# Stepping motor with holding brake, 85 mm frame

**Who needs it**
- Builders of small positioning axes whose load must stay put when the power is cut. We sell them motors as catalogue components.

**Goals**
- 6,000 a year for five years; works cost aim 160 EUR.
- 200 full steps a turn.
- 6 N m at 300 rpm, 9 N m peak; runs unloaded to 3,000 rpm.
- Draws no more than 350 W.
- Without power, holds 9 N m at the shaft, with less than one step of lost motion.

**Must fit**
- NEMA 34 face: four 5.6 mm holes on a 69.6 mm square, pilot 73.02 x 1.5 mm. The customer's screws go in from the motor's side.
- Shaft 14 mm, standing out 31 mm, for a 5 x 5 x 20 key to DIN 6885.
- The customer's two-phase drive: 5 A a phase, link up to 120 V DC, no feedback input.
- Motor cable with a six-pole M17 x 1 plug; brake cable with a Molex SL 50-57-9402 plug, 24 V DC -10 %, lowered to 12 V after 0.2 s.
- Protective earth in the motor cable, and an outside earth point.

**Limits**
- 85 mm square, within 0.5 mm; only connections may stand out, on top, to 65 mm from the shaft axis.
- 200 mm behind the mounting face.
- 6 kg.

**Loads and surroundings**
- 220 N across the shaft at the middle of its free length; 60 N along it, either way.
- Continuous duty at full current in air up to 40 °C, bolted to a metal plate.
- IP41.

**Making it**
- We have machining, grinding, presses, moulding, winding, welding, heat treatment and painting. Regular suppliers cover castings, forgings, extrusions, powder metal, sheet work, springs, rubber, electronics and catalogue parts.

**Design reasoning**

## What the numbers ask for

Three demands pull against each other: 9 N m from an 85 mm square, 3,000 rpm unloaded, and a brake within 200 mm of length. The side load acts 15.5 mm in front of the mounting face. The brake must hold as much as the motor can pull.

The drive has no feedback input, so an encoder would add cost and length for nothing. The motor runs open loop.

## Direct drive or a gearbox

A smaller motor with a 3:1 gear would need only 3 N m. For 3,000 rpm at the output, though, it would turn at 9,000 rpm. With 50 rotor teeth, its phase current would then alternate at 9,000/60 x 50 = 7.5 kHz, against 2.5 kHz without a gear. The gear would also add lost motion. The shaft is driven directly.

## Using the whole square for iron

A stator inside an aluminium tube is the usual alternative. The slots end 35.5 mm from the axis and the sheets reach 42.2 mm at the flats, which leaves 6.7 mm of yoke. A 3 mm tube would cut that to 3.7 mm. So the bare stack is the outer wall, clamped between two end castings.

The mounting holes lie 34.8 mm from both centre lines. Flutes along the corners, with walls 28 mm from the axis, leave 6.8 mm from hole centre to wall, enough for an M5 head and its key. Four M5 x 100 tie screws run in the lobes beside the flutes. At 3 N m each pulls about 3/(0.2 x 0.005) = 3,000 N. The castings touch the stack at 37 mm radius and beyond, so with a friction value of 0.15 the joint resists at least 66 N m.

## Torque from a 52 mm rotor

The rotor is 52.0 mm across, with 64 mm of toothed core. For 9 N m the gap must carry a shear of 9/(2π x 0.026² x 0.064) = 33 kPa. That calls for fine teeth and a small gap: 0.1 mm, between a honed bore and a ground rotor. About 0.04 mm should remain with all fits and run-outs at their worst.

One magnet ring between two 32 mm cores would be simpler, but its 1,490 mm² of face would have to feed 32 mm of teeth on each side. Two rings with four 16 mm cores halve that length. Like poles face between the two sets.

Partner cores must stand half a tooth pitch apart. The key tab of the rotor sheet lies a quarter pitch beside a tooth, so turning a core over gives the offset, and one die makes all 128 sheets. The slug from the stator's bore is the rotor sheet's blank. That saves about 1 kg of steel a motor (128 x 8.2 g), which the cost aim welcomes.

Eight poles carry 32 turns of 0.8 mm wire each, four coils in series a phase. Polyester liners insulate the slots, and glass-filled nylon formers the ends.

## Shaft and bearings

An ordinary steel shaft would short the magnets through their bores, so the shaft is austenitic stainless 303. Aluminium spacers between cores and bearings are non-magnetic too.

Bearings 6202 slip over the 14 mm shaft end. Their centres are 93.5 mm apart, and the load hangs 23 mm in front of the first, so that one carries 220 x 116.5/93.5 = 274 N. With 60 N of thrust and 60 N of preload the equivalent load is about 0.56 x 274 + 1.9 x 120 = 380 N. Against a catalogue rating of 7.65 kN that gives some 8,000 million turns, before any magnetic side pull.

The front bearing is held both ways, so thrust moves the brake hub by no more than the small play of bearing and circlips. The rear one slides in its seat under a wave washer, which takes up the stack's height tolerance.

The weakest section in torsion is at the brake hub's keyway. A 9.5 mm circle fits inside it, so the brake's 12.3 N m gives 16 x 12,300/(π x 9.5³) = 73 MPa, about half the shear yield.

## A brake with four faces

The brake sits at the rear, where it leaves the mounting face free. Springs close it and a coil opens it, so it needs no power to hold.

With one disc, 9 N m at a friction value of 0.3 and 28.5 mm radius takes 9/(2 x 0.3 x 0.0285) = 526 N of spring force. The coil is estimated to pull only 495 N when hot and at 21.6 V. With two discs and a middle plate there are four faces, and six springs of 60 N hold 4 x 0.3 x 360 x 0.0285 = 12.3 N m.

The discs slide on a splined hub with 0.08 mm of play at 10.75 mm radius, which is 0.43°. The plates have 0.15 mm on dowels at 34.5 mm radius, which is 0.25°. Together that is 0.7°, against a step of 1.8°.

The brake housing is also the magnet body, in ductile iron. A separate magnet in an aluminium can would lose pole area to the can's wall. The mouth of its bore is opened to 23 mm, since the steel hub would otherwise draw flux past the working gap of 0.25 mm.

## How 6,000 a year shapes the pieces

Milled from a block, the rear housing would turn most of about 0.9 kg of aluminium into swarf. A die at an assumed 40,000 EUR, spread over 30,000 motors, costs 1.33 EUR each. So flange, rear housing and rear cover are die-cast in A380, with drafted cores and about 0.5 mm of stock on the machined faces. Bearing seat, spigot and stator face are turned in one chucking on each end casting, which keeps the rotor central.

- Stator and rotor sheets, disc carriers and the earth plate are stamped. Armature and middle plate are blanked and ground flat.
- The brake housing is sand-cast, open side up. The brake hub is pressed from powder, which gives its 16 splines without cutting.
- Shaft, spacers and brake adapter are turned from bar.
- Formers, bobbin, brake socket and cap are moulded. Liners are cut from an extruded profile, and the connector gasket is die-cut.
- Bearings, circlips, dowels, screws, magnets, plugs and connector are bought.

## Getting the current in

A ring-shaped board on the rear former joins the sixteen coil ends, and carries a four-pole header rated 8.5 A. The harness is made and tested with its connector. Its plug fits within 11.4 mm, so it passes the connector's 14 mm hole. A cast tube keeps the leads off the turning shaft. The earth lead has its own screw inside, and a second screw serves the outside earth.

The brake socket plugs into a small board on the bobbin, which also carries the suppressor.

## Building and servicing

The rotor is bonded and ground with dead magnets, so it takes up no swarf, and then both rings are magnetised in one pulse. The stator goes onto the rear housing. A press lowers flange and rotor into it, with both shaft ends guided against the magnets' pull. Tie screws, connector, cover and adapter follow.

The brake is stacked loose with the shaft down, and only its three screws load the springs. Unevenly spaced screws and dowels let adapter and brake housing on one way only. Worn discs come out by the same three screws.

## Check against the brief

- **Steps, drive, face, shaft, plugs, earths:** met; 4 x 50 teeth = 200 steps, windings for 5 A, motor plugs for 600 V or more against 120 V, four 5.6 mm holes on 69.6 mm, pilot 73.02 x 1.5 mm, shaft 14 x 31 mm with a 5 x 20 mm keyway, six-pin M17 x 1 and Molex SL faces, an earth pin and an outside M4 screw.
- **6 N m at 300 rpm:** 6.8 N m estimated, to be tested. It falls to about 3.7 N m at 600 rpm.
- **9 N m peak:** 9.2 N m estimated; thin, to be tested.
- **3,000 rpm unloaded:** to be tested.
- **350 W:** to be tested. 3.7 x 62.8 + 68 W of loss = 300 W at 600 rpm; the peak may lie a little higher between 300 and 600 rpm, and iron loss comes on top.
- **Brake 9 N m:** 11.1 N m or more estimated, to be tested; 12.3 N m at a friction value of 0.3. Poor linings can drop to 0.17 and 7 N m, which would let a hanging load fall, so the discs carry a grade that keeps at least 0.28 when new, hot and worn; it may cost more. With the gap worn from 0.25 to 0.41 mm, the springs' squeeze falls from 4.3 to 4.14 mm and their force from 360 to 347 N, which still holds 4 x 0.28 x 347 x 0.0285 = 11.1 N m. Every brake gets a torque test before it leaves the works.
- **Lost motion:** met at nominal sizes only; 0.7° in splines and dowels, plus the small play of the hub key, against 1.8°. With the general ±0.1 mm on hub teeth, carriers and plate slots, it could reach 0.28/10.75 + 0.25/34.5 = 0.033 rad, or 1.9°, before the key's play. Those widths and the hub's keyway, which has the same ±0.1 mm, need closer limits on the drawings.
- **24 V -10 %:** 495 N estimated against 360 N of springs, to be tested. The gap has no adjuster; past about 0.41 mm the brake may not open, and the discs must be changed. Once open, it must stay so at 12 V against 360 x 4.55/4.3 = 381 N; the hot coil's pull with the gap shut has yet to be worked out.
- **Shaft loads:** the bearings carry them by the working above, and the side load bends the shaft with at most 32 x 220 x 23/(π x 14.3³) = 18 MPa. Even five times that at the edge of the circlip groove, 90 MPa, is well below the 240 MPa or so that 303 endures in rotating bending. The magnetic side pull isn't counted and is to be tested.
- **Size:** met; 85 mm square, ±0.3 mm by the general tolerance against 0.5 mm; 180.3 mm behind the face, of 200 mm; 58.6 mm from axis to connector top, of 65 mm.
- **6 kg:** 5.2 kg estimated, to be weighed.
- **40 °C, continuous:** missed at the phase plug. Estimates with the brake held at 12 V are 92 °C at the frame, 110 °C in the winding and 115 °C at the phase plug, only 10 K below its rating. They leave out iron loss: at (92 - 40)/68 = 0.76 K per watt, 13 W of it uses up those 10 K. The sheets lose about 4 W/kg at 1.5 T and 50 Hz, and at 300 rpm the current alternates at 250 Hz. Even if the loss only grows in step with that, the stator's 1.6 kg lose 1.6 x 4 x 5/1.5² = 14 W at an assumed 1 T. Before release the iron loss has to be worked out over the speed range, and a header and plug rated for the heat chosen, with a plug that still passes the 14 mm hole; the model still has the pair rated 125 °C. A frame this hot burns at a touch, so a hot-surface sign lies on top of the stator stack, and our catalogue demands a vented guard wherever hands can reach the motor.
- **IP41:** to be tested. The castings' joints are metal to metal and the shaft has no lip seal.
- **6,000 a year:** not shown yet. The processes suit it, but at an assumed 250 days it means 24 motors a day, and the times for winding, honing and grinding must be set against that.
- **160 EUR:** not costed. The castings, shared sheet steel, sintered hub and absent encoder serve it, but parts, tools and hours must be priced before the design is released.

design.py (build123d, millimetres) builds the pieces and their assembly, and ends with product, the parts list, where each made piece names the folder of its shop programs. Its other words: bodies: what moves as one, the first standing still; joins: how the copies of a body hold; joints: a tree, each at 0 in the pose drawn; after: joints that move first; flexible: thin and springy; stops: copies that meet at the end of a range; springs: their two ends; cables: drawn only; order: each copy with the way it comes from, and how far; show: about six seconds of the product at work; stands: false if it is held, hung or bolted down; mounted: what a wall, door or bench holds; part_of: the larger machine; in_place: wound, tied or threaded where it sits; yearly: how many are made in a year; spec: the ratings, loads, sizes and flows of such a product; drives: what moves each axis; tools: tool points with their payload; tolerances: datums, sizes and fits that matter, by piece. Part 1 of 3:

FILE: design.py
"""Size 85 hybrid stepping motor with a spring-applied holding brake.

Each piece is built about its own z axis, which is the motor's axis and points to the rear; its y axis points up.
Angles about that axis count from the far side (0) over the top (90) to the near side (180).
"""

import math

from build123d import *


# ---- Stations along the axis, from the mounting face
FLANGE_L = 15
SHEET = 0.5  # thickness of all laminations
STATOR_SHEETS = 156
STACK_L = STATOR_SHEETS * SHEET  # stacked to this height +-0.25 under the press, with a sheet more or less as the strip runs
HOUSING_AT = FLANGE_L + STACK_L
HOUSING_L = 42.5
COVER_AT = HOUSING_AT + HOUSING_L
COVER_L = 5
ADAPTER_AT = COVER_AT + COVER_L
ADAPTER_L = 4.5
BRAKE_AT = ADAPTER_AT + ADAPTER_L
BRAKE_L = 34.3

# ---- The fluted square of the body
FRAME = 85
AXIS_HEIGHT = FRAME / 2
FLUTE = 28  # from the axis to the walls of the four corner flutes
FLUTE_R = 4
LOBE_R = 3.5
TIE = (37.5, 22)  # one tie screw; the others follow at quarter turns
TIE_D, TIE_L, TIE_HOLE, TIE_THREAD_L = 5, 100, 5.5, 16  # tightened to 3 N m
TIE_HEAD_D, TIE_HEAD_H = 8.5, 3.5  # head to DIN 7984, on a long trade length

# ---- Common to the die castings
STOCK = 0.5  # on faces that are machined
WALL = 3.6
CORE_DRAFT = 2
CORE_FILLET, ROOT_FILLET = 1.2, 0.8
PIN_STOCK = 0.1  # at the mouth of a cored hole
ROOM_DIAGONAL = 37.4  # from the axis to the inner walls behind the flutes
HUB_D = 43
RIB_W = 4
LEAD_IN = 0.5
RELIEF_W, RELIEF_DEPTH = 1, 0.25  # at shoulders that a sharp edge seats on

# ---- Front flange. Mounting face to NEMA 34
PLATE_L = 10.5
PLATE_R = 7.5
FLANGE_DRAFT = 1
PILOT_D, PILOT_H = 73.02, 1.5
MOUNT_PITCH, MOUNT_HOLE, MOUNT_CHAMFER = 69.6, 5.6, 0.5
DISH_D, DISH_HUB_D, DISH_DEPTH = 65, 45, 3
FLANGE_FLOOR = 4.5
NOSE_HOLE = 24
POCKET_R, POCKET_ANGLE, POCKET_L, POCKET_W, POCKET_DEPTH = 41.3, 45, 8, 4.5, 6.5  # blind pockets core out the corners
NOTCH_W, NOTCH_DEPTH = 9.5, TIE_HEAD_H + 0.4  # the heads stay under the mounting face

# ---- Bearings 6202 and what holds them
BEARING_BORE, BEARING_D, BEARING_W = 15, 35, 11
INNER_RING_D, OUTER_RING_BORE, BALL_D = 21.4, 21.6, 6
SEAT_D, SEAT_H7 = BEARING_D + 0.01, [-0.01, 0.015]
FRONT_BEARING_AT = 2
BORE_CLIP_T, BORE_GROOVE_D, BORE_GROOVE_W = 1.5, 37, 1.6  # DIN 472
SHAFT_CLIP_T, SHAFT_GROOVE_W = 1, 1.1  # DIN 471
FRONT_GROOVE_D, REAR_GROOVE_D = 14.3, 11.5
WAVE_OD, WAVE_ID, WAVE_T, WAVE_H = 34.6, 29, 0.4, 2
WAVE_FITTED = 1.7  # squeezed to this from 3.8, the washer preloads both bearings with 60 N (53 to 67 N over the stack's heights)
SHIM_BORE, SHIM_D, SHIM_T = 25, 34.8, 0.5  # DIN 988, 35 d12; keeps the washer off the aluminium

# ---- Stator
STACK_INSET = 0.3
STATOR_BORE = 52.2
BORE_PUNCH, DIE_CLEARANCE = STATOR_BORE - 0.12, 0.03  # the bore is punched to this and honed; its slug is the rotor sheet's blank
SPIGOT_D, SPIGOT_L = STATOR_BORE - 0.02, 3  # both housings centre in the stator bore
POLES = 8
POLE_ANGLES = [k * 360 / POLES for k in range(POLES)]
SLOT_ANGLE = 180 / POLES
POLE_TEETH, POLE_TOOTH_PITCH = 6, 7.1
TOOTH_W, TOOTH_DEPTH, TOOTH_ROOT_GAP = 1.3, 1.5, 1.1
POLE_W = 9
SHOE_BACK, SHOE_TIP = 29.8, 28.4  # from the axis to the back of a pole shoe, at the stem and at its tips
YOKE = 35.5  # from the axis to the back of the slots
SLOT_R = 1
LINER_T, LINER_GAP, LINER_PROUD = 0.5, 0.02, 2  # standing out at both ends, the liners give 2.5 of creepage from copper to iron
LINER_L = STACK_L + 2 * LINER_PROUD
LINING = LINER_T + 0.05  # from the iron to the copper
FORMER_WALL, FORMER_DRAFT = 1.3, 0.5
FORMER_LIFT, FOOT_W = LINER_PROUD + 0.2, POLE_W - 0.1  # the formers stand on the poles' ends, and shut the liners in between them
SADDLE_T, SADDLE_R = 1, 0.9
SADDLE_H = FORMER_LIFT + SADDLE_T
LIP_W, LIP_H = 19, 6.7
FRONT_FORMER_H, REAR_FORMER_H = 7, 8.3  # the rear one lifts the header's pins clear of the coil ends
CLOCK_PEG, CLOCK_FACE, CLOCK_HOLE = (39.5, 10.5), 45, 2.6  # a peg on an ear of the rear former finds a hole in the stack
POST_D, POST_R = 3.4, 37
FORMER_PIN_D, FORMER_PIN_L = 2.4, 4
PEG_D, PEG_L, PEG_ANGLES = 2, 2.6, (67.5, 157.5, 247.5)
COIL_FROM, COIL_TO, COIL_BUILD = SHOE_BACK + LINING, YOKE - LINING, 5.6  # 32 turns of 0.8 wire in seven nested layers
COIL_INSIDE = POLE_W + 2 * LINING

# ---- Junction board and its Molex Micro-Fit 3.0 header
BOARD_T, BOARD_BORE, BOARD_HALF, BOARD_CORNER = 1.6, 55, 36.4, 3
BOARD_AT = HOUSING_AT + FORMER_LIFT + REAR_FORMER_H
PAD_R, PAD_PITCH, PAD_HOLE = 34, 4.4, 1.1
PEG_HOLE = PEG_D + 0.2
HEADER_ANGLE, HEADER_R = -22.5, 32
HEADER_PITCH, HEADER_HOLE, HEADER_PIN, HEADER_TAIL = 3, 1.02, 0.64, 3.2
HEADER_PINS = [(i * HEADER_PITCH / 2, j * HEADER_PITCH / 2) for i in (-1, 1) for j in (-1, 1)]  # 1 to 4: end of A, start of B, end of B, start of A
HEADER_PEGS = [(2.44, side * 4.5) for side in (-1, 1)]
HEADER_DEPTH, HEADER_W, HEADER_H, HEADER_FOOT_W = 6.9, 6.65, 9.9, 10.1
SILO, SILO_L, MATED_H = 2.5, 6.3, 17.6
CATCH_AT, CATCH_H, LATCH_W, LATCH_T, LATCH_BITE = 7.5, 1.4, 3.4, 0.8, 0.6

# ---- Rotor
AIR_GAP = 0.1  # 0.04 is left with all fits and run-outs at their worst
ROTOR_D = STATOR_BORE - 2 * AIR_GAP
ROTOR_TEETH = 50
CORE_SHEETS = 32
CORE_L = CORE_SHEETS * SHEET
MAGNET_D, MAGNET_BORE, MAGNET_L = 48, 20.2, 3
CORE_BORE = 20
STACKING_HOLE, STACKING_R, STACKING_ANGLE = 2.5, 17, 45  # for the stacking pins; beside the key, they show which way up a core is
SPACER_L, SPACER_D, SPACER_FLANGE_D, SPACER_FLANGE_L = 6, 20.6, 28, 2.5
SPACER_BORE = BEARING_BORE + 0.05
ROTOR_AT = FRONT_BEARING_AT + BEARING_W + SPACER_L
ROTOR_L = 4 * CORE_L + 2 * MAGNET_L  # the four cores are stacked to height and matched to this +-0.25
CORES_AT = [ROTOR_AT + k * CORE_L + (k + 1) // 2 * MAGNET_L for k in range(4)]
CORE_TURNED_OVER = (False, True, True, False)  # north, south, south, north
CORE_SEAT_L = ROTOR_L + 0.5  # both spacers lie on its shoulders, so the height of the cores moves no bearing
REAR_BEARING_AT = ROTOR_AT + CORE_SEAT_L + SPACER_L
CORE_KEY_W, CORE_KEY_DEPTH = 4, 2

# ---- Shaft
SHAFT_D, SHAFT_OUT = 14, 31
KEYWAY_W, KEYWAY_L, KEYWAY_DEPTH, KEYWAY_FROM_TIP = 5, 20, 3, 3  # DIN 6885
KEY_ANGLE = 225
JOURNAL_D = BEARING_BORE + 0.005  # k5
CORE_SEAT_D = CORE_BORE - 0.04  # room for the adhesive
JOURNAL_END = REAR_BEARING_AT + BEARING_W + 1
SHAFT_END = 162.5
CENTRE_D = 3.5  # centre holes
SHAFT_CHAMFER, SHAFT_LEAD_IN = 0.5, 0.3
JOURNAL_CONE = 0.8  # leads each bearing on

# ---- Rear housing
HOUSING_DRAFT = 0.7
PINS_MEET, PIN_TIP = 28, 2.5  # the screw lobes are cored through from both ends
SEAT_FLOOR = REAR_BEARING_AT + BEARING_W + WAVE_FITTED + SHIM_T - HOUSING_AT
WEB_AT, WEB_T, WEB_HOLE = SEAT_FLOOR - 1, 3.5, 26
GUARD_BORE, GUARD_D, GUARD_TOP = 26.6, 33.6, HOUSING_L - 1.5  # a cast tube keeps the leads off the turning shaft
REGISTER_D, REGISTER_L = 76, 2.5
GUARD_RIB_ANGLE, GUARD_RIB_R, GUARD_RIB_W = 225, 20.5, 4.4  # meets a boss of the cover in all but the right position
WINDOW_W, WINDOW_DEPTH, WINDOW_R = 14, 11, 33  # passes the phase header and its plug
PAD_HEIGHT = 41.8  # from the axis to the milled pads on top
CONNECTOR_AT, CONNECTOR_HOLE, CONNECTOR_PITCH = 120.5, 14, 16  # M17 flange receptacle
CONNECTOR_PAD, PAD_CORNER = 24, 3
EARTH_AT, EARTH_OFFSET = 111, -16.5
EARTH_PLATE_W, EARTH_PLATE_L, EARTH_PLATE_T, EARTH_PLATE_SHIFT = 10.5, 13.5, 0.8, -1.6
EARTH_PAD_L, EARTH_PAD_W, EARTH_PAD_SHIFT = 21, 12, -3.5
EARTH_BOSS_W, EARTH_BOSS_FROM = 8, 30.5
PE_ANGLE, PE_R, PE_BOSS_D, PE_BOSS_H = 180, 30, 9, 5  # inner earth screw
TERMINAL_D, TERMINAL_HOLE, TERMINAL_T, TERMINAL_BARREL, TERMINAL_L = 8, 4.3, 0.75, 3.3, 11  # its ring terminal
SPRING_WASHER_D, SPRING_WASHER_BORE, SPRING_WASHER_T = 7.6, 4.1, 0.9  # DIN 127 B

# ---- Power connector M17 x 1 with its gasket
CONNECTOR_D, CONNECTOR_H, CONNECTOR_BORE = 17, 16, 14.6
CONNECTOR_NECK_D, CONNECTOR_NECK_H = 15.8, 7
CONNECTOR_FLANGE, CONNECTOR_FLANGE_T = 22, 2
CONNECTOR_TAIL_D, CONNECTOR_TAIL_L = 13.6, 5
INSERT_D, INSERT_H = 11.6, 6
CONTACT_D, CONTACT_CIRCLE, CONTACTS, CONTACT_TAIL = 1.5, 7.4, 6, 7.5
GASKET_T, GASKET_FITTED = 1, 0.8  # at 0.2 N m on the screws, whose thread lock seals their holes

# ---- Rear cover
COVER_INSET = 0.5
COVER_SPIGOT_D = REGISTER_D - 0.05
COVER_NOTCH_W, COVER_NOTCH_DEPTH = 9, 2.6
COVER_FLOOR, COVER_BORE, COVER_HUB_D = 3, 26, 33
ADAPTER_SCREW_R, ADAPTER_SCREW_ANGLES = 21.5, (45, 135, 250, 315)  # uneven, so the adapter fits one way only
COVER_BOSS_D, COVER_BOSS_H = 9, 3.5

# ---- Brake, outside
BRAKE_RIM_D, BRAKE_RIM_L = 83, 3.7
BRAKE_BAND_D, BRAKE_BAND_FROM, BRAKE_BAND_TO = 80, 6, 13.5
BRAKE_BODY_D, BRAKE_DRAFT = 79.2, 1.5
BRAKE_SHOULDER, BRAKE_SHOULDER_R, BRAKE_CROWN_D = 31.5, 2.5, 44
FLAT_ANGLE, FLAT_R, FLAT_FROM = 185, 35, 17
BRAKE_SCREW_R, BRAKE_SCREW_ANGLES = 34.5, (25, 145, 265)
BRAKE_SCREW_SEAT, BRAKE_COUNTERBORE = 26, 7.5
CAP_D, CAP_T = 32, 1
PRY_ANGLE, PRY_FROM, PRY_W, PRY_DEPTH = 330, 13.5, 6, 1  # lets a screwdriver under the cap
LABEL_W, LABEL_T, LABEL_FROM, LABEL_TO = 7.3, 0.15, 62, 110
SIGN_R, SIGN_CORNER = 14.4, 1.5  # the hot-surface sign, a triangle on top of the stator stack

# ---- Brake, inside
# The springs press two discs between adapter, middle plate and armature. Four faces at R28.5 under 360 N hold 12.3 N m at a friction value of 0.3, and 11.5 N m at 0.28, the least that the linings keep.
BRAKE_REGISTER_D, BRAKE_REGISTER_L = 77, 1.5
BRAKE_ROOM_D, BRAKE_BORE = 74.4, 20
POLE_RECESS_D, POLE_RECESS_L, POLE_RECESS_CONE = 23, 2, 20  # keeps the inner pole away from the steel hub, which would take its flux past the gap
ADAPTER_FACE, DISC_ROOM_D = 3.5, 62  # the adapter's friction face, from its seat on the cover
ADAPTER_BORE, ADAPTER_SPIGOT_L, HUB_ROOM_D, HUB_ROOM_FLOOR = 15, 3, 25, 2
ADAPTER_REGISTER_D, ADAPTER_SPIGOT_D = BRAKE_REGISTER_D - 0.05, COVER_BORE - 0.04
DISC_D, DISC_BORE, DISC_T = 61, 53, 3
CARRIER_D, CARRIER_T, CARRIER_NOTCHES, CARRIER_NOTCH_D = 58, 1.2, 12, 3
CARRIER_AT = (DISC_T - CARRIER_T) / 2
PLATE_D, PLATE_BORE, MIDDLE_T, ARMATURE_T = 73, 23.8, 1.8, 3.8
BRAKE_GAP = 0.25
DISCS_AT = [ADAPTER_AT + ADAPTER_FACE + k * (DISC_T + MIDDLE_T) for k in range(2)]
MIDDLE_AT, ARMATURE_AT = [station + DISC_T for station in DISCS_AT]
POLE_FACE = ARMATURE_AT + ARMATURE_T + BRAKE_GAP - BRAKE_AT
GUIDE_D, GUIDE_L, GUIDE_LEAD = 4, 20, 0.63  # dowels to ISO 8734 take the plates' torque
GUIDE_R, GUIDE_ANGLES = 34.5, (85, 215, 315)  # uneven, so the housing fits one way only
GUIDE_SEAT, GUIDE_HOLE, GUIDE_HOLE_DEPTH = GUIDE_D - 0.02, 5, 6
GUIDE_SLOT_W, SCREW_SLOT_W, SLOTS_FROM = GUIDE_D + 0.15, 5, 34
SPRINGS, SPRING_R = 6, 15.6
SPRING_D, SPRING_WIRE, SPRING_COILS, SPRING_FREE, SPRING_L = 5.5, 1, 8, 18.3, 14  # 60 N each
SPRING_SEAT_D, SPRING_SEAT_DEPTH = 5.7, 1  # the springs stand in the armature while the housing is lowered
SPRING_POCKET_D, SPRING_POCKET_DEPTH, SPRING_LEAD_IN = 6, SPRING_L - SPRING_SEAT_DEPTH - BRAKE_GAP, 0.4
SPRINGS_AT = ARMATURE_AT + ARMATURE_T - SPRING_SEAT_DEPTH
BRAKE_HUB_AT, BRAKE_HUB_L, BRAKE_HUB_BORE = 143.5, 16, 12
SPLINE_TEETH, SPLINE_ROOT_D, SPLINE_TIP_D, SPLINE_FLANK, SPLINE_L = 16, 20, 23, 20, 8.3
SPLINE_PLAY, SPLINE_CLEAR = 0.08, 0.2  # with the plates' slots, the shut brake has 0.7 degrees of play; a step is 1.8
HUB_NECK_D, HUB_CONE = 19, 30  # the neck is wider than the circlip's ears, and the cone leads the discs on
HUB_SEAT_D = BRAKE_HUB_BORE - 0.02
HUB_KEY, HUB_KEY_L, HUB_KEY_SHAFT, HUB_KEY_HUB = 4, 14, 2.5, 1.8  # DIN 6885
COIL_GROOVE_ID, COIL_GROOVE_OD, COIL_GROOVE_DEPTH = 39, 59.5, 17
BOBBIN_ID, BOBBIN_OD, BOBBIN_L, BOBBIN_WALL = 39.6, 58.7, 16, 0.9
BOBBIN_AT = BRAKE_AT + POLE_FACE + COIL_GROOVE_DEPTH - BOBBIN_L
BOBBIN_DRAFT = 2.5
START_SLOT_W, START_SLOT_AT = 2.5, 6  # takes the start of the wire past the layers
WINDING_D = 58  # 720 turns of 0.355 wire pull 585 N cold; at 110 C and 24 V - 10 % they pull 495 N, and lift the springs until wear has opened the gap to 0.41
POTTING_SINK = 0.3
CAP_PLUG_D, CAP_PLUG_L, CAP_WALL, CAP_SLOT_W = BRAKE_BORE - 0.15, 9.8, 1.1, 8  # two slots leave four fingers
CAP_BARB, CAP_CREST_L, CAP_LEAD_IN = 0.4, 0.3, 20
CAP_GROOVE_D, CAP_GROOVE_W, CAP_LAND = 21, 3, 7.5  # the barbs snap in behind the land with 15 N, and their ramps let go at 40 N

# ---- Brake socket; its own z points away from the axis, its x toward the viewer and its y to the rear
SOCKET_ANGLE, SOCKET_AT, SOCKET_SEAT = 58, 166.5, 37.3
SOCKET_W, SOCKET_DEPTH, SOCKET_H, SOCKET_FACE = 12, 12, 8.9, 9.8
SOCKET_BASE_W, SOCKET_BASE_L, SOCKET_BASE_T = 14, 21, 2.2
SOCKET_SEAT_W = SOCKET_BASE_W + 0.4
SOCKET_SCREW_X = -6.3
MOUTH_W, MOUTH_H, MOUTH_DEPTH, MOUTH_HEIGHT = 8.5, 4.8, 2, 5
# Mating face of a Molex SL latching header, for the keyed plug 50-57-9402 on the machine's cable
PLUG_ROOM_W, PLUG_ROOM_H, PLUG_ROOM_DEPTH = 5.3, 2.8, 8.5
LATCH_ROOM_W, LATCH_ROOM_H, LATCH_BAR, LATCH_WINDOW_L = 3.6, 1.5, 1.6, 2.4
BRAKE_PIN, BRAKE_PIN_PITCH, BRAKE_PIN_L, BRAKE_PIN_TAIL = 0.64, 2.54, 6.1, 6.4
STEM_HOLE, STEM_D, STEM_L = 5, 4.9, 2.2  # the stem shuts its hole against the resin

# ---- Coil board on the bobbin, which the socket's pins plug into; it lies as the socket does
COIL_BOARD_W, COIL_BOARD_T = 7.7, 0.8
COIL_BOARD_ENDS = (BOBBIN_AT - SOCKET_AT, BOBBIN_AT + BOBBIN_L - SOCKET_AT)
TONGUE_W, TONGUE_H, TONGUE_PLAY = 3, 1.2, 0.05
STRIP_W, STRIP_L, STRIP_H = 2.5, 5.1, 3.5
DIODE_AT, DIODE_W, DIODE_L, DIODE_H = -4.5, 1.8, 3.7, 1
WIRE_PADS, WIRE_HOLE, BRAKE_WIRE = [(side * 1.5, -7) for side in (-1, 1)], 0.6, 0.4
CHANNEL_W, CHANNEL_R = 8, 31  # the board slides down this channel in the outer pole, and clocks the bobbin

# ---- Metric threads: pitch, clearance hole, countersink
PITCH = {2.5: 0.45, 4: 0.7, 5: 0.8}
CLEARANCE = {2.5: 2.9, 4: 4.5}
COUNTERSINK = {2.5: 5.6, 4: 8.96}
DRILL_POINT = 140
TIE_TAP, COVER_TAP, SOCKET_TAP, EARTH_TAP = 12.5, 11, 4.8, 7.4  # thread depths

ON_BASE = (Align.CENTER, Align.CENTER, Align.MIN)
BELOW = (Align.CENTER, Align.CENTER, Align.MAX)


# ======================================================================== sketches and features
def tan(angle):
    return math.tan(math.radians(angle))


def polar(radius, angle):
    return radius * math.cos(math.radians(angle)), radius * math.sin(math.radians(angle))


def turned(point, angle):
    """A point, with its corner radius if it has one, turned about the origin."""
    c, s = polar(1, angle)
    return (c * point[0] - s * point[1], s * point[0] + c * point[1], *point[2:])


def quarters(*points):
    return [turned(p, a) for a in (0, 90, 180, 270) for p in points]


def outline(corners, plane=Plane.XY):
    """A sketch through corners (x, y) or (x, y, radius)."""
    with BuildSketch(plane) as sketch:
        Polygon(*[c[:2] for c in corners], align=None)
        for radius in sorted({c[2] for c in corners if len(c) > 2}):
            spots = [Vector(c[:2]) for c in corners if c[2:] == (radius,)]
            fillet([v for v in sketch.vertices() if any((Vector(v) - p).length < 1e-6 for p in spots)], radius)
    return sketch.sketch


def section(corners):
    """Half a section (radius, z), to be revolved about z."""
    return outline(corners, Plane.XZ)


def ring_section(bore, outside, z0, z1):
    return section([(bore / 2, z0), (outside / 2, z0), (outside / 2, z1), (bore / 2, z1)])


def body_corners(inset):
    """The fluted square, moved inward by inset."""
    half, wall, lobe = FRAME / 2 - inset, FLUTE - inset, LOBE_R - inset
    return quarters((half, wall, lobe), (wall, wall, FLUTE_R + inset), (wall, half, lobe))


def room_sketch(z):
    """The inside of a housing: it clears the coil formers, and cores out the lobes that have no screw."""
    half, wall, diagonal = FRAME / 2 - WALL, FLUTE - WALL, ROOM_DIAGONAL * math.sqrt(2)
    return outline(quarters((half, diagonal - half, 5), (wall, diagonal - wall, 7), (wall, half, 2.5)), Plane.XY.offset(z))


def octagon(half, radius):
    """Corners of an octagon that has a side behind each pole."""
    return [turned((half, half * tan(SLOT_ANGLE), radius), a) for a in POLE_ANGLES]


def drill_depth(d, thread_depth):
    return thread_depth + 3 * PITCH[d]


def tapped_hole(d, depth):
    """A blind tapped hole that runs from the origin toward -z."""
    core, bottom = (d - PITCH[d]) / 2, -drill_depth(d, depth)
    with BuildPart() as hole:
        revolve(section([(0, 0), (d / 2, 0), (d / 2, -depth), (core, -depth), (core, bottom), (0, bottom - core / tan(DRILL_POINT / 2))]), Axis.Z)
    return hole.part


def lead_in(d, size):
    """The chamfer at the mouth of a hole that runs from the origin toward -z."""
    with BuildPart() as cone:
        Cone(d / 2, d / 2 + size, size, align=BELOW)
    return cone.part


def bearing_hub(height):
    """The cast hub of a bearing, standing on z = 0, with a rib toward each pole; the ribs' tips become the spigot."""
    with BuildPart() as hub:
        with BuildSketch() as root:
            Circle(HUB_D / 2 + height * tan(CORE_DRAFT))
            with PolarLocations(0, POLES // 2, angular_range=180):
                Rectangle(FRAME, RIB_W + 2 * height * tan(CORE_DRAFT))
            Circle(SPIGOT_D / 2 + 0.3 + height * tan(CORE_DRAFT), mode=Mode.INTERSECT)
            fillet(root.vertices().filter_by(lambda v: abs(v.Y) > 1), 1.2)
        extrude(amount=height, taper=CORE_DRAFT)
    return hub.part


def hub_foot(casting, z):
    """The edges where a bearing's hub stands on its floor."""
    return casting.edges().filter_by_position(Axis.Z, z, z).filter_by(lambda e: math.hypot(e.center().X, e.center().Y) < SPIGOT_D / 2 + 2)


def core_pin(drill, depth, tip=None):
    """A cored lead for a drill: it runs from the origin toward -z."""
    mouth = drill / 2 - PIN_STOCK
    with BuildPart() as pin:
        Cone(tip / 2 if tip else mouth - depth * tan(CORE_DRAFT), mouth, depth, align=BELOW)
    return pin.part


def cast_pocket(sketch, depth):
    """What a die's core leaves: drafted, and rounded at the floor. A negative depth runs toward -z."""
    with BuildPart() as pocket:
        extrude(sketch.faces()[0] if depth > 0 else -sketch.faces()[0], abs(depth), taper=CORE_DRAFT)
        fillet(pocket.faces().sort_by(Axis.Z)[-1 if depth > 0 else 0].edges(), CORE_FILLET)
    return pocket.part


# ======================================================================== motor housings
def corner_pocket(z):
    with BuildSketch(Plane.XY.offset(z)) as pocket:
        with PolarLocations(POCKET_R, 1, POCKET_ANGLE):
            SlotOverall(POCKET_L, POCKET_W, rotation=90)
    return pocket.sketch


def front_flange_casting():
    front, rear, hub_top = -STOCK, FLANGE_L + STOCK, FLANGE_L + SPIGOT_L + STOCK
    nose, seat_floor = -PILOT_H - STOCK, FRONT_BEARING_AT + STOCK
    with BuildPart() as casting:
        with BuildSketch(Plane.XY.offset(front)):
            RectangleRounded(FRAME, FRAME, PLATE_R)
        extrude(amount=PLATE_L + STOCK, taper=FLANGE_DRAFT)
        extrude(outline(body_corners((PLATE_L + STOCK) * tan(FLANGE_DRAFT)), Plane.XY.offset(PLATE_L)), rear - PLATE_L, taper=FLANGE_DRAFT)
        # pilot ring, with a dish between it and the hub
        revolve(section([(0, front), (PILOT_D / 2 + 0.6, front), (PILOT_D / 2 + 0.5, nose), (0, nose)]), Axis.Z)
        dish = DISH_DEPTH - PILOT_H
        revolve(section([(DISH_HUB_D / 2, nose), (DISH_HUB_D / 2 + 1, dish, 1), (DISH_D / 2 - 1, dish, 1), (DISH_D / 2, nose)]), Axis.Z, mode=Mode.SUBTRACT)
        pocket = cast_pocket(corner_pocket(front), POCKET_DEPTH - front)
        with PolarLocations(0, 4):
            add(pocket, mode=Mode.SUBTRACT)
        # room for the coil ends, and the bearing's hub in it
        add(cast_pocket(room_sketch(rear), FLANGE_FLOOR - rear), mode=Mode.SUBTRACT)
        with Locations((0, 0, FLANGE_FLOOR)):
            add(bearing_hub(hub_top - FLANGE_FLOOR))
        fillet(hub_foot(casting, FLANGE_FLOOR), ROOT_FILLET)
        with Locations(*[(*p, rear) for p in quarters(TIE)]):
            add(core_pin(TIE_HOLE, rear - front), mode=Mode.SUBTRACT)
        with Locations(*quarters((MOUNT_PITCH / 2, MOUNT_PITCH / 2))):
            with Locations((0, 0, PLATE_L)):
                add(core_pin(MOUNT_HOLE, PLATE_L - front), mode=Mode.SUBTRACT)
                add(lead_in(MOUNT_HOLE - 2 * MOUNT_CHAMFER, 2 * MOUNT_CHAMFER), mode=Mode.SUBTRACT)
        mouth, nose_r = SEAT_D / 2 - 0.3, NOSE_HOLE / 2 - STOCK
        revolve(section([(0, hub_top), (mouth, hub_top), (mouth - 0.5, seat_floor, 0.8), (nose_r, seat_floor), (nose_r - 0.15, front), (nose_r, nose), (0, nose)]), Axis.Z, mode=Mode.SUBTRACT)
    return casting.part


def make_front_flange():
    hub_top, groove = FLANGE_L + SPIGOT_L, FRONT_BEARING_AT + BEARING_W
    spigot, seat, pilot = SPIGOT_D / 2, SEAT_D / 2, PILOT_D / 2
    with BuildPart() as flange:
        add(front_flange_casting())
        # stator face, spigot, bearing seat and circlip groove
        revolve(section([(FRAME, FLANGE_L), (spigot, FLANGE_L), (spigot, hub_top - LEAD_IN), (spigot - LEAD_IN, hub_top), (seat + LEAD_IN, hub_top), (seat, hub_top - LEAD_IN), (seat, FRONT_BEARING_AT),
                         (NOSE_HOLE / 2, FRONT_BEARING_AT), (NOSE_HOLE / 2, -FLANGE_L), (0, -FLANGE_L), (0, FRAME), (FRAME, FRAME)]), Axis.Z, mode=Mode.SUBTRACT)
        revolve(ring_section(SPIGOT_D - 2 * RELIEF_DEPTH, FRAME, FLANGE_L, FLANGE_L + RELIEF_W), Axis.Z, mode=Mode.SUBTRACT)
        revolve(ring_section(NOSE_HOLE, BORE_GROOVE_D, groove, groove + BORE_GROOVE_W), Axis.Z, mode=Mode.SUBTRACT)
        # mounting face and pilot
        revolve(section([(FRAME, 0), (pilot, 0), (pilot, 0.3 - PILOT_H), (pilot - 0.3, -PILOT_H), (0, -PILOT_H), (0, -FLANGE_L), (FRAME, -FLANGE_L)]), Axis.Z, mode=Mode.SUBTRACT)
        with GridLocations(MOUNT_PITCH, MOUNT_PITCH, 2, 2):
            Cylinder(MOUNT_HOLE / 2, FLANGE_L, align=ON_BASE, mode=Mode.SUBTRACT)
        # tie screws, their heads sunk in notches
        with Locations(*quarters(TIE)):
            Cylinder(TIE_HOLE / 2, FLANGE_L, align=ON_BASE, mode=Mode.SUBTRACT)
        with BuildSketch():
            with PolarLocations(0, 4):
                with Locations((TIE[0] + NOTCH_W / 2, TIE[1])):
                    SlotCenterToCenter(NOTCH_W, NOTCH_W)
        extrude(amount=NOTCH_DEPTH, mode=Mode.SUBTRACT)
    return flange.part


def rear_housing_casting():
    front, rear, hub_top = -STOCK, HOUSING_L + STOCK, -SPIGOT_L - STOCK
    web_rear, earth = WEB_AT + WEB_T, EARTH_AT - HOUSING_AT
    with BuildPart() as casting:
        extrude(outline(body_corners(0), Plane.XY.offset(front)), rear - front, taper=HOUSING_DRAFT)
        add(cast_pocket(room_sketch(front), WEB_AT - front), mode=Mode.SUBTRACT)  # coil ends and board
        add(cast_pocket(room_sketch(rear), web_rear - rear), mode=Mode.SUBTRACT)  # terminal room
        with Locations(Plane.XY.offset(WEB_AT).rotated((180, 0, 0))):
            add(bearing_hub(WEB_AT - hub_top))
        fillet(hub_foot(casting, WEB_AT), ROOT_FILLET)
        with Locations(*quarters(TIE)):
            with Locations(Location((0, 0, front), (180, 0, 0))):
                add(core_pin(TIE_D - PITCH[TIE_D], PINS_MEET - front, PIN_TIP), mode=Mode.SUBTRACT)
            with Locations((0, 0, rear)):
                add(core_pin(4 - PITCH[4], rear - PINS_MEET, PIN_TIP), mode=Mode.SUBTRACT)
        mouth, hole = SEAT_D / 2 - 0.3, WEB_HOLE / 2 - STOCK
        revolve(section([(0, hub_top), (mouth, hub_top), (mouth - 0.5, SEAT_FLOOR - STOCK, 0.8), (hole, SEAT_FLOOR - STOCK), (hole - 0.2, web_rear), (0, web_rear)]), Axis.Z, mode=Mode.SUBTRACT)
        # guard tube, with the rib that clocks the cover
        with BuildSketch(Plane.XY.offset(web_rear)) as guard:
            Circle(GUARD_D / 2)
            with PolarLocations(GUARD_RIB_R, 1, GUARD_RIB_ANGLE):
                SlotOverall(GUARD_RIB_R, GUARD_RIB_W, align=(Align.MAX, Align.CENTER))
            fillet(guard.vertices().filter_by(lambda v: abs(v.Y) > 1 and math.hypot(v.X, v.Y) < GUARD_D / 2 + 0.1), CORE_FILLET)
        extrude(amount=GUARD_TOP - web_rear, taper=CORE_DRAFT)
        fillet(casting.edges(Select.LAST).filter_by_position(Axis.Z, web_rear, web_rear), ROOT_FILLET)
        with Locations((0, 0, web_rear)):
            Cone(GUARD_BORE / 2, GUARD_BORE / 2 + (GUARD_TOP - web_rear) * tan(CORE_DRAFT), GUARD_TOP - web_rear, align=ON_BASE, mode=Mode.SUBTRACT)
        fillet(casting.edges().filter_by_position(Axis.Z, GUARD_TOP, GUARD_TOP), 0.6)
        # bosses for the two earth screws
        with BuildSketch(Plane.XY.offset(web_rear)):
            with Locations(polar(PE_R, PE_ANGLE)):
                Circle(PE_BOSS_D / 2 + PE_BOSS_H * tan(CORE_DRAFT))
        extrude(amount=PE_BOSS_H, taper=CORE_DRAFT)
        fillet(casting.edges(Select.LAST).sort_by(Axis.Z)[0], ROOT_FILLET)
        with BuildSketch(Plane.XY.offset(web_rear)):
            with Locations((EARTH_OFFSET, EARTH_BOSS_FROM)):
                RectangleRounded(EARTH_BOSS_W, PAD_HEIGHT - EARTH_BOSS_FROM - 1, 1.5, align=(Align.CENTER, Align.MIN))
        extrude(amount=earth + EARTH_BOSS_W / 2 - web_rear, taper=CORE_DRAFT)
        # window in the web for the phase plug
        with BuildSketch(Plane.XY.offset(web_rear + CORE_FILLET)):
            with PolarLocations(WINDOW_R, 1, HEADER_ANGLE):
                RectangleRounded(WINDOW_DEPTH, WINDOW_W, 2.5)
        extrude(amount=-WEB_T - 2 * CORE_FILLET, taper=CORE_DRAFT, mode=Mode.SUBTRACT)
    return casting.part


def housing_top(station, offset=0):
    """A plane on the milled top of the rear housing; its x is the housing's and its z points up."""
    return Plane((offset, PAD_HEIGHT, station - HOUSING_AT), x_dir=(1, 0, 0), z_dir=(0, 1, 0))


def make_rear_housing():
    spigot, seat, register = SPIGOT_D / 2, SEAT_D / 2, REGISTER_D / 2
    with BuildPart() as housing:
        add(rear_housing_casting())
        # stator face, spigot and bearing seat
        revolve(section([(FRAME, 0), (spigot, 0), (spigot, LEAD_IN - SPIGOT_L), (spigot - LEAD_IN, -SPIGOT_L), (seat + LEAD_IN, -SPIGOT_L), (seat, LEAD_IN - SPIGOT_L), (seat, SEAT_FLOOR),
                         (WEB_HOLE / 2, SEAT_FLOOR), (WEB_HOLE / 2, HOUSING_L), (0, HOUSING_L), (0, -FRAME), (FRAME, -FRAME)]), Axis.Z, mode=Mode.SUBTRACT)
        revolve(ring_section(SPIGOT_D - 2 * RELIEF_DEPTH, FRAME, -RELIEF_W, 0), Axis.Z, mode=Mode.SUBTRACT)
        # cover face and register
        floor = HOUSING_L - REGISTER_L - 0.5
        revolve(section([(register - 3, floor), (register, floor), (register, HOUSING_L - LEAD_IN), (register + LEAD_IN, HOUSING_L), (FRAME, HOUSING_L), (FRAME, FRAME), (register - 3, FRAME)]), Axis.Z, mode=Mode.SUBTRACT)
        with Locations(*quarters(TIE)):
            add(tapped_hole(TIE_D, TIE_TAP), rotation=(180, 0, 0), mode=Mode.SUBTRACT)
            with Locations((0, 0, HOUSING_L)):
                add(tapped_hole(4, COVER_TAP), mode=Mode.SUBTRACT)
        with Locations((*polar(PE_R, PE_ANGLE), WEB_AT)):
            Cylinder(4 / 2, WEB_T + PE_BOSS_H, align=ON_BASE, mode=Mode.SUBTRACT)
        # pads for the connector and the earth plate
        with BuildSketch(housing_top(CONNECTOR_AT)):
            RectangleRounded(CONNECTOR_PAD, CONNECTOR_PAD, PAD_CORNER)
            with Locations((EARTH_OFFSET + EARTH_PAD_SHIFT, CONNECTOR_AT - EARTH_AT)):
                RectangleRounded(EARTH_PAD_L, EARTH_PAD_W, PAD_CORNER)
        extrude(amount=2, mode=Mode.SUBTRACT)
        with Locations(housing_top(CONNECTOR_AT)):
            Cylinder(CONNECTOR_HOLE / 2, 6, align=BELOW, mode=Mode.SUBTRACT)
            add(lead_in(CONNECTOR_HOLE, LEAD_IN), mode=Mode.SUBTRACT)
            with GridLocations(CONNECTOR_PITCH, CONNECTOR_PITCH, 2, 2):
                Cylinder(2.5 / 2, 7, align=BELOW, mode=Mode.SUBTRACT)
        with Locations(housing_top(EARTH_AT, EARTH_OFFSET)):
            add(tapped_hole(4, EARTH_TAP), mode=Mode.SUBTRACT)
    return housing.part


def rear_cover_casting():
    front, rear, spigot_top = -STOCK, COVER_L + STOCK, -REGISTER_L
    floor, spigot = COVER_L - COVER_FLOOR, REGISTER_D / 2
    with BuildPart() as casting:
        extrude(outline(body_corners(COVER_INSET), Plane.XY.offset(front)), rear - front, taper=FLANGE_DRAFT)
        revolve(section([(0, front), (spigot + 0.6, front), (spigot + 0.5, spigot_top), (0, spigot_top)]), Axis.Z)
        fillet(casting.edges(Select.LAST).filter_by_position(Axis.Z, front, front), ROOT_FILLET)
        inner = spigot - 2.5
        revolve(section([(inner, spigot_top), (inner - 0.3, floor, 1), (0, floor), (0, spigot_top)]), Axis.Z, mode=Mode.SUBTRACT)
        # the hub, with a spoke under each boss
        with BuildSketch(Plane.XY.offset(floor)) as hub:
            Circle(COVER_HUB_D / 2)
            with Locations(*[Location(polar(ADAPTER_SCREW_R / 2, a), a) for a in ADAPTER_SCREW_ANGLES]):
                SlotCenterToCenter(ADAPTER_SCREW_R, COVER_BOSS_D + 1)
            fillet(hub.vertices().filter_by(lambda v: abs(v.Y) > 1 and math.hypot(v.X, v.Y) < COVER_HUB_D / 2 + 0.1), CORE_FILLET)
        extrude(amount=front - floor, taper=CORE_DRAFT)
        fillet(casting.edges(Select.LAST).filter_by_position(Axis.Z, floor, floor), ROOT_FILLET)
        with BuildSketch(Plane.XY.offset(front)):
            with Locations(*[polar(ADAPTER_SCREW_R, a) for a in ADAPTER_SCREW_ANGLES]):
                Circle(COVER_BOSS_D / 2)
        extrude(amount=-front - COVER_BOSS_H, taper=CORE_DRAFT)
        bore = COVER_BORE / 2 - STOCK
        revolve(section([(0, front), (bore - 0.2, front), (bore + 0.1, rear), (0, rear)]), Axis.Z, mode=Mode.SUBTRACT)
    return casting.part


def make_rear_cover():
    spigot, bore = COVER_SPIGOT_D / 2, COVER_BORE / 2
    with BuildPart() as cover:
        add(rear_cover_casting())
        revolve(section([(FRAME, 0), (spigot, 0), (spigot, LEAD_IN - REGISTER_L), (spigot - LEAD_IN, -REGISTER_L), (spigot - LEAD_IN, -COVER_L), (FRAME, -COVER_L)]), Axis.Z, mode=Mode.SUBTRACT)
        revolve(section([(0, -COVER_L), (bore, -COVER_L), (bore, COVER_L - LEAD_IN), (bore + LEAD_IN, COVER_L), (FRAME, COVER_L), (FRAME, FRAME), (0, FRAME)]), Axis.Z, mode=Mode.SUBTRACT)
        with Locations(*[polar(ADAPTER_SCREW_R, a) for a in ADAPTER_SCREW_ANGLES]):
            Cylinder(4 / 2, 2 * COVER_L, mode=Mode.SUBTRACT)
        with Locations(*quarters(TIE)):
            Cylinder(CLEARANCE[4] / 2, COVER_L, align=ON_BASE, mode=Mode.SUBTRACT)
        with BuildSketch(Plane.XY.offset(COVER_L)):  # the screw heads show through the corners of their lobes
            with PolarLocations(0, 4):
                with Locations(TIE):
                    with PolarLocations(COVER_NOTCH_W / 2, 1, 45):
                        SlotCenterToCenter(COVER_NOTCH_W, COVER_NOTCH_W)
        extrude(amount=-COVER_NOTCH_DEPTH, mode=Mode.SUBTRACT)
    return cover.part


# ======================================================================== stator
def tooth_gap(radius, pitch, depth):
    """The gap between two teeth, on the x axis; depth is positive in a bore and negative on a rotor."""
    mouth, root = radius * math.radians(pitch) / 2 - TOOTH_W / 2, TOOTH_ROOT_GAP / 2
    lead = mouth + (mouth - root) / 2
    return [(radius - depth / 2, -lead), (radius + depth, -root, 0.3), (radius + depth, root, 0.3), (radius - depth / 2, lead)]


def stator_gaps():
    gap = tooth_gap(STATOR_BORE / 2, POLE_TOOTH_PITCH, TOOTH_DEPTH)
    return [[turned(c, pole + (k + 1 - POLE_TEETH / 2) * POLE_TOOTH_PITCH) for c in gap] for pole in POLE_ANGLES for k in range(POLE_TEETH - 1)]


def slot_wall():
    """The wall of the slot that follows the pole on the x axis, from one shoe's tip to the other's."""
    shoe = (POLE_TEETH - 1) / 2 * POLE_TOOTH_PITCH + math.degrees(TOOTH_W / STATOR_BORE)
    side = [(*polar(SHOE_TIP, shoe), 0.3), (SHOE_BACK, POLE_W / 2, SLOT_R), (YOKE, POLE_W / 2, SLOT_R)]
    return [*side, (YOKE, YOKE * tan(SLOT_ANGLE), SLOT_R), *[turned((x, -y, r), 2 * SLOT_ANGLE) for x, y, r in reversed(side)]]


def stator_slots():
    wall = slot_wall()
    inward = (STATOR_BORE / 2 - 1) / SHOE_TIP
    slot = [(wall[0][0] * inward, wall[0][1] * inward), *wall, (wall[-1][0] * inward, wall[-1][1] * inward)]
    return [[turned(c, pole) for c in slot] for pole in POLE_ANGLES]


def clock_holes():
    return quarters(turned(CLOCK_PEG, CLOCK_FACE))


def make_stator_lamination():
    # Honing and grinding break the ends of the stack's bore and of the rotor by 0.3; all sheets are drawn alike
    with BuildPart() as sheet:
        with BuildSketch():
            add(outline(body_corners(STACK_INSET)))
            Circle(STATOR_BORE / 2, mode=Mode.SUBTRACT)
            add([outline(corners) for corners in stator_slots() + stator_gaps()], mode=Mode.SUBTRACT)
            with Locations(*quarters(TIE)):
                Circle(TIE_HOLE / 2, mode=Mode.SUBTRACT)
            with Locations(*clock_holes()):
                Circle(CLOCK_HOLE / 2, mode=Mode.SUBTRACT)
        extrude(amount=SHEET)
    return sheet.part


def liner_wall(inset):
    """The slot's wall moved into the slot by inset, and stopped a little short of the shoes' tips."""
    wall = [Vector(c[:2]) for c in slot_wall()]
    ways = [(b - a).normalized() for a, b in zip(wall, wall[1:])]
    normals = [Vector(-w.Y, w.X) for w in ways]
    bends = [p + (a + b) * (inset / (1 + a.dot(b))) for p, a, b in zip(wall[1:], normals, normals[1:])]
    first, last = wall[0] + ways[0] * 0.5 + normals[0] * inset, wall[-1] - ways[-1] * 0.5 + normals[-1] * inset
    return [(first.X, first.Y), *[(p.X, p.Y, SLOT_R - inset) for p in bends], (last.X, last.Y)]


def liner_corners():
    return liner_wall(LINER_GAP) + liner_wall(LINER_GAP + LINER_T)[::-1]


def make_slot_liner():
    with BuildPart() as liner:
        extrude(outline(liner_corners()), LINER_L)
    return liner.part


def coil_former(height):
    """An end insulator: its ring, z = 0, lies over the liners' ends, its feet stand on the poles and its pins in the corners of the slots."""
    corners = [a + SLOT_ANGLE for a in POLE_ANGLES]
    lean = height * tan(FORMER_DRAFT)
    with BuildPart() as former:
        extrude(outline(octagon(COIL_TO + FORMER_WALL, 8)), height, taper=FORMER_DRAFT)
        with BuildSketch(Plane.XY.offset(height)) as inside:
            add(outline([c[:2] for c in octagon(COIL_TO + lean, 0)]))
            with PolarLocations(POST_R, POLES, SLOT_ANGLE):
                Circle(POST_D / 2, mode=Mode.SUBTRACT)
            fillet(inside.vertices(), 0.5)
        extrude(amount=-height, taper=FORMER_DRAFT, mode=Mode.SUBTRACT)
        # a saddle and a lip for each coil
        half = COIL_INSIDE / 2
        saddle = extrude(outline([(-half, 0), (half, 0), (half, SADDLE_T, SADDLE_R), (-half, SADDLE_T, SADDLE_R)], Plane.YZ.offset(COIL_FROM - 0.5)), COIL_TO - COIL_FROM + 1, mode=Mode.PRIVATE)
        with PolarLocations(0, POLES):
            add(saddle)
        with BuildSketch():
            with PolarLocations(COIL_FROM, POLES):
                RectangleRounded(FORMER_WALL, LIP_W, 0.5, align=(Align.MAX, Align.CENTER))
        extrude(amount=LIP_H, taper=FORMER_DRAFT)
        # hollow feet under the saddles
        with BuildSketch():
            with PolarLocations((COIL_FROM + COIL_TO) / 2, POLES):
                RectangleRounded(COIL_TO - COIL_FROM + 2 * FORMER_WALL, FOOT_W, 0.5)
                RectangleRounded(COIL_TO - COIL_FROM, FOOT_W - 2 * FORMER_WALL, 0.5, mode=Mode.SUBTRACT)
        extrude(amount=-FORMER_LIFT, taper=FORMER_DRAFT)
        with BuildSketch():
            with Locations(*[polar((COIL_TO - FORMER_PIN_D / 2) / polar(1, SLOT_ANGLE)[0], a) for a in corners]):
                Circle(FORMER_PIN_D / 2)
        extrude(amount=-FORMER_LIFT - FORMER_PIN_L, taper=FORMER_DRAFT)
    return former.part


def make_front_former():
    return coil_former(FRONT_FORMER_H)


def make_rear_former():
    ear_from, ear_w = COIL_TO + FORMER_WALL / 2, FORMER_PIN_D + 2
    with BuildPart() as former:
        add(coil_former(REAR_FORMER_H))
        with BuildSketch(Plane.XY.offset(REAR_FORMER_H)):
            with Locations(*[polar(POST_R, a) for a in PEG_ANGLES]):
                Circle(PEG_D / 2)
        extrude(amount=PEG_L, taper=FORMER_DRAFT)
        with BuildSketch():
            with Locations(Location(turned(CLOCK_PEG, CLOCK_FACE), CLOCK_FACE)):
                Circle(ear_w / 2)
                Rectangle(CLOCK_PEG[0] - ear_from, ear_w, align=(Align.MAX, Align.CENTER))
        extrude(amount=FORMER_WALL, taper=FORMER_DRAFT)
        with BuildSketch():
            with Locations(clock_holes()[0]):
                Circle(FORMER_PIN_D / 2)
        extrude(amount=-FORMER_LIFT - FORMER_PIN_L, taper=FORMER_DRAFT)
    return former.part


def make_stator_coil():
    """Wound round the pole on the x axis; z = 0 is the front of the stack."""
    length = STACK_L + 2 * SADDLE_H
    with BuildPart() as coil:
        with BuildSketch(Plane.YZ.offset(COIL_FROM)):
            with Locations((0, STACK_L / 2)):
                RectangleRounded(COIL_INSIDE + 2 * COIL_BUILD, length + 2 * COIL_BUILD, SADDLE_R + COIL_BUILD)
                RectangleRounded(COIL_INSIDE, length, SADDLE_R, mode=Mode.SUBTRACT)
        extrude(amount=COIL_TO - COIL_FROM)
        fillet(coil.edges().filter_by(lambda e: abs(e.center().X - (COIL_FROM + COIL_TO) / 2) > 1), 0.8)
    return coil.part


def coil_pads(pole):
    return [turned((PAD_R, side * PAD_PITCH / 2), pole) for side in (-1, 1)]


def by_header(*spots):
    """Where spots in the header's frame lie on the board."""
    return [turned((HEADER_R + u, v), HEADER_ANGLE) for u, v in spots]


def make_junction_board():
    with BuildPart() as board:
        with BuildSketch():
            add(outline(octagon(BOARD_HALF, BOARD_CORNER)))
            Circle(BOARD_BORE / 2, mode=Mode.SUBTRACT)
            with Locations(*[polar(POST_R, a) for a in PEG_ANGLES]):
                Circle(PEG_HOLE / 2, mode=Mode.SUBTRACT)
            with Locations(*[p for pole in POLE_ANGLES for p in coil_pads(pole)]):
                Circle(PAD_HOLE / 2, mode=Mode.SUBTRACT)
            with Locations(*by_header(*HEADER_PINS, *HEADER_PEGS)):
                Circle(HEADER_HOLE / 2, mode=Mode.SUBTRACT)
        extrude(amount=BOARD_T)
    return board.part


def make_phase_header():
    """Molex Micro-Fit 3.0, 2 x 2; the catch faces +x."""
    side = HEADER_DEPTH / 2
    with BuildPart() as header:
        Box(HEADER_DEPTH, HEADER_W, HEADER_H, align=ON_BASE)
        Box(HEADER_DEPTH, HEADER_FOOT_W, 1.5, align=ON_BASE)
        extrude(outline([(side, CATCH_AT), (side + CATCH_H, CATCH_AT), (side, HEADER_H)], Plane.XZ), CATCH_H / 2, both=True)
        with Locations(*[(*p, HEADER_H) for p in HEADER_PINS]):
            Box(SILO + 0.1, SILO + 0.1, SILO_L, align=BELOW, mode=Mode.SUBTRACT)
        with Locations(*[(*p, -HEADER_TAIL) for p in HEADER_PINS]):
            Box(HEADER_PIN, HEADER_PIN, HEADER_TAIL + HEADER_H - 1.5, align=ON_BASE)
        with Locations(*HEADER_PEGS):
            Cylinder(HEADER_HOLE / 2 - 0.04, HEADER_TAIL, align=BELOW)
    return header.part


def make_phase_plug():
    """Its mate on the connector's leads, 9.2 across with the latch; z = 0 is the board."""
    side, arm = HEADER_DEPTH / 2, HEADER_DEPTH / 2 + CATCH_H + 0.1
    hook, bridge = CATCH_AT - 0.05, MATED_H - 3
    with BuildPart() as plug:
        with Locations((0, 0, HEADER_H)):
            Box(HEADER_DEPTH, HEADER_W, MATED_H - HEADER_H, align=ON_BASE)
        with Locations(*[(*p, HEADER_H) for p in HEADER_PINS]):
            Box(SILO, SILO, SILO_L - 0.1, align=BELOW)
            Box(HEADER_PIN, HEADER_PIN, SILO_L, align=BELOW, mode=Mode.SUBTRACT)
        extrude(outline([(side, bridge), (arm, bridge), (arm, hook), (arm - 0.1 - LATCH_BITE, hook), (arm, hook - 1.5), (arm + LATCH_T, hook - 1.5),
                         (arm + LATCH_T, MATED_H), (arm, MATED_H), (arm, bridge + LATCH_T), (side, bridge + LATCH_T)], Plane.XZ), LATCH_W / 2, both=True)
        with Locations(*[(*p, MATED_H) for p in HEADER_PINS]):
            Box(SILO - 0.2, SILO - 0.2, 2, align=BELOW, mode=Mode.SUBTRACT)
    return plug.part


# ======================================================================== rotor
def rotor_gaps():
    """The teeth stand a quarter pitch beside the key, so a sheet that is turned over is half a pitch further round."""
    pitch = 360 / ROTOR_TEETH
    return [[turned(c, (k + 0.25) * pitch) for c in tooth_gap(ROTOR_D / 2, pitch, -TOOTH_DEPTH)] for k in range(ROTOR_TEETH)]


def rotor_tab():
    tip, half = CORE_BORE / 2 - CORE_KEY_DEPTH + 0.2, CORE_KEY_W / 2 - 0.02
    return [(CORE_BORE / 2 + 1, -half), (CORE_BORE / 2 + 1, half), (tip, half, 0.3), (tip, -half, 0.3)]


def stacking_holes():
    return [polar(STACKING_R, STACKING_ANGLE + a) for a in (0, 180)]


def make_rotor_lamination():
    with BuildPart() as sheet:
        with BuildSketch():
            Circle(ROTOR_D / 2)
            Circle(CORE_BORE / 2, mode=Mode.SUBTRACT)
            add(outline(rotor_tab()))
            add([outline(corners) for corners in rotor_gaps()], mode=Mode.SUBTRACT)
            with Locations(*stacking_holes()):
                Circle(STACKING_HOLE / 2, mode=Mode.SUBTRACT)
        extrude(amount=SHEET)
    return sheet.part

def make_rotor_magnet():
    """Fitted unmagnetised. The bare, ground rotor is magnetised between two opposed coils, both rings in one pulse, which makes the face toward +z the north pole."""
    with BuildPart() as magnet:
        revolve(ring_section(MAGNET_BORE, MAGNET_D, 0, MAGNET_L), Axis.Z)
        fillet(magnet.edges().filter_by(GeomType.CIRCLE), 0.3)
    return magnet.part


def make_rotor_spacer():
    """Its flange, z = 0, lies on a shoulder of the shaft and shuts in the cores; its nose lies on the bearing's inner ring."""
    bore, flange, nose = SPACER_BORE / 2, SPACER_FLANGE_D / 2, SPACER_D / 2
    with BuildPart() as spacer:
        revolve(section([(bore + LEAD_IN, 0), (flange, 0), (flange, SPACER_FLANGE_L), (nose, SPACER_FLANGE_L, 0.4), (nose, SPACER_L - 0.3), (nose - 0.3, SPACER_L),
                         (bore, SPACER_L), (bore, LEAD_IN)]), Axis.Z)
    return spacer.part


def shaft_steps():
    """Diameter, start and end of each length of the shaft; z = 0 is the mounting face."""
    seat_end = ROTOR_AT + CORE_SEAT_L
    return [(SHAFT_D, -SHAFT_OUT, -PILOT_H), (JOURNAL_D, JOURNAL_CONE - PILOT_H, ROTOR_AT), (CORE_SEAT_D, ROTOR_AT, seat_end), (JOURNAL_D, seat_end, JOURNAL_END),
            (SHAFT_D, JOURNAL_END + JOURNAL_CONE, BRAKE_HUB_AT), (HUB_SEAT_D, BRAKE_HUB_AT, SHAFT_END)]


def shaft_grooves():
    """Diameter and start of the two circlip grooves, and of the grinding reliefs at the shoulders."""
    relief = 2 * RELIEF_DEPTH
    return [(FRONT_GROOVE_D, FRONT_BEARING_AT - SHAFT_GROOVE_W), (REAR_GROOVE_D, BRAKE_HUB_AT + BRAKE_HUB_L),
            (BEARING_BORE - relief, ROTOR_AT - SHAFT_GROOVE_W), (BEARING_BORE - relief, ROTOR_AT + CORE_SEAT_L), (BRAKE_HUB_BORE - relief, BRAKE_HUB_AT)]


def shaft_keyways():
    """Width, length, middle and the floor's distance from the axis: for the load, the cores and the brake hub."""
    return [(KEYWAY_W, KEYWAY_L, KEYWAY_FROM_TIP + KEYWAY_L / 2 - SHAFT_OUT, SHAFT_D / 2 - KEYWAY_DEPTH),
            (CORE_KEY_W, CORE_SEAT_L + 2 * CORE_KEY_W, ROTOR_AT + CORE_SEAT_L / 2, CORE_BORE / 2 - CORE_KEY_DEPTH),
            (HUB_KEY, HUB_KEY_L, BRAKE_HUB_AT + BRAKE_HUB_L / 2, BRAKE_HUB_BORE / 2 - HUB_KEY_SHAFT)]


def make_shaft():
    with BuildPart() as shaft:
        revolve(section([(0, -SHAFT_OUT), *[(d / 2, z) for d, *ends in shaft_steps() for z in ends], (0, SHAFT_END)]), Axis.Z)
        rims = shaft.edges().filter_by(GeomType.CIRCLE).group_by(Axis.Z)
        chamfer([rims[k].sort_by(SortBy.RADIUS)[-1] for k in (0, -1)], SHAFT_CHAMFER)
        chamfer(rims[4].sort_by(SortBy.RADIUS)[-1], SHAFT_LEAD_IN)  # leads the rotor cores on
        for d, z in shaft_grooves():
            revolve(ring_section(d, d + 2, z, z + SHAFT_GROOVE_W), Axis.Z, mode=Mode.SUBTRACT)
        for z, way in ((-SHAFT_OUT, 1), (SHAFT_END, -1)):
            revolve(section([(0, z), (CENTRE_D / 2, z), (0, z + way * CENTRE_D / 2 / tan(30))]), Axis.Z, mode=Mode.SUBTRACT)
        for width, length, middle, floor in shaft_keyways():
            with BuildSketch(Plane.YZ.offset(floor)):
                with Locations((0, middle)):
                    SlotOverall(length, width, rotation=90)
            extrude(amount=KEYWAY_W, mode=Mode.SUBTRACT)
    return shaft.part


# ======================================================================== brake
def make_brake_adapter():
    """The floor of its wide recess is the brake's first friction face."""
    face, register, spigot = ADAPTER_L + BRAKE_REGISTER_L, ADAPTER_REGISTER_D / 2, ADAPTER_SPIGOT_D / 2
    rim, room = BRAKE_RIM_D / 2, DISC_ROOM_D / 2
    with BuildPart() as adapter:
        revolve(section([(ADAPTER_BORE / 2, -ADAPTER_SPIGOT_L), (spigot - LEAD_IN, -ADAPTER_SPIGOT_L), (spigot, LEAD_IN - ADAPTER_SPIGOT_L), (spigot, 0), (rim - 0.3, 0), (rim, 0.3),
                         (rim, ADAPTER_L - 0.3), (rim - 0.3, ADAPTER_L), (register, ADAPTER_L), (register, face - 0.4), (register - 0.4, face), (room + 0.3, face), (room, face - 0.3),
                         (room, ADAPTER_FACE), (HUB_ROOM_D / 2, ADAPTER_FACE), (HUB_ROOM_D / 2, HUB_ROOM_FLOOR), (ADAPTER_BORE / 2, HUB_ROOM_FLOOR)]), Axis.Z)
        with Locations(*[(*polar(ADAPTER_SCREW_R, a), ADAPTER_FACE) for a in ADAPTER_SCREW_ANGLES]):
            CounterSinkHole(CLEARANCE[4] / 2, COUNTERSINK[4] / 2, counter_sink_angle=90)
        with Locations(*[(*polar(BRAKE_SCREW_R, a), face) for a in BRAKE_SCREW_ANGLES]):
            Hole(4 / 2)
        with Locations(*[(*polar(GUIDE_R, a), face) for a in GUIDE_ANGLES]):
            CounterSinkHole(GUIDE_SEAT / 2, GUIDE_SEAT / 2 + 0.3, counter_sink_angle=90)
    return adapter.part


def make_guide_pin():
    with BuildPart() as pin:
        revolve(section([(0, 0), (GUIDE_D / 2 - GUIDE_LEAD * tan(15), 0), (GUIDE_D / 2, GUIDE_LEAD), (GUIDE_D / 2, GUIDE_L, 0.3), (0, GUIDE_L)]), Axis.Z)
    return pin.part
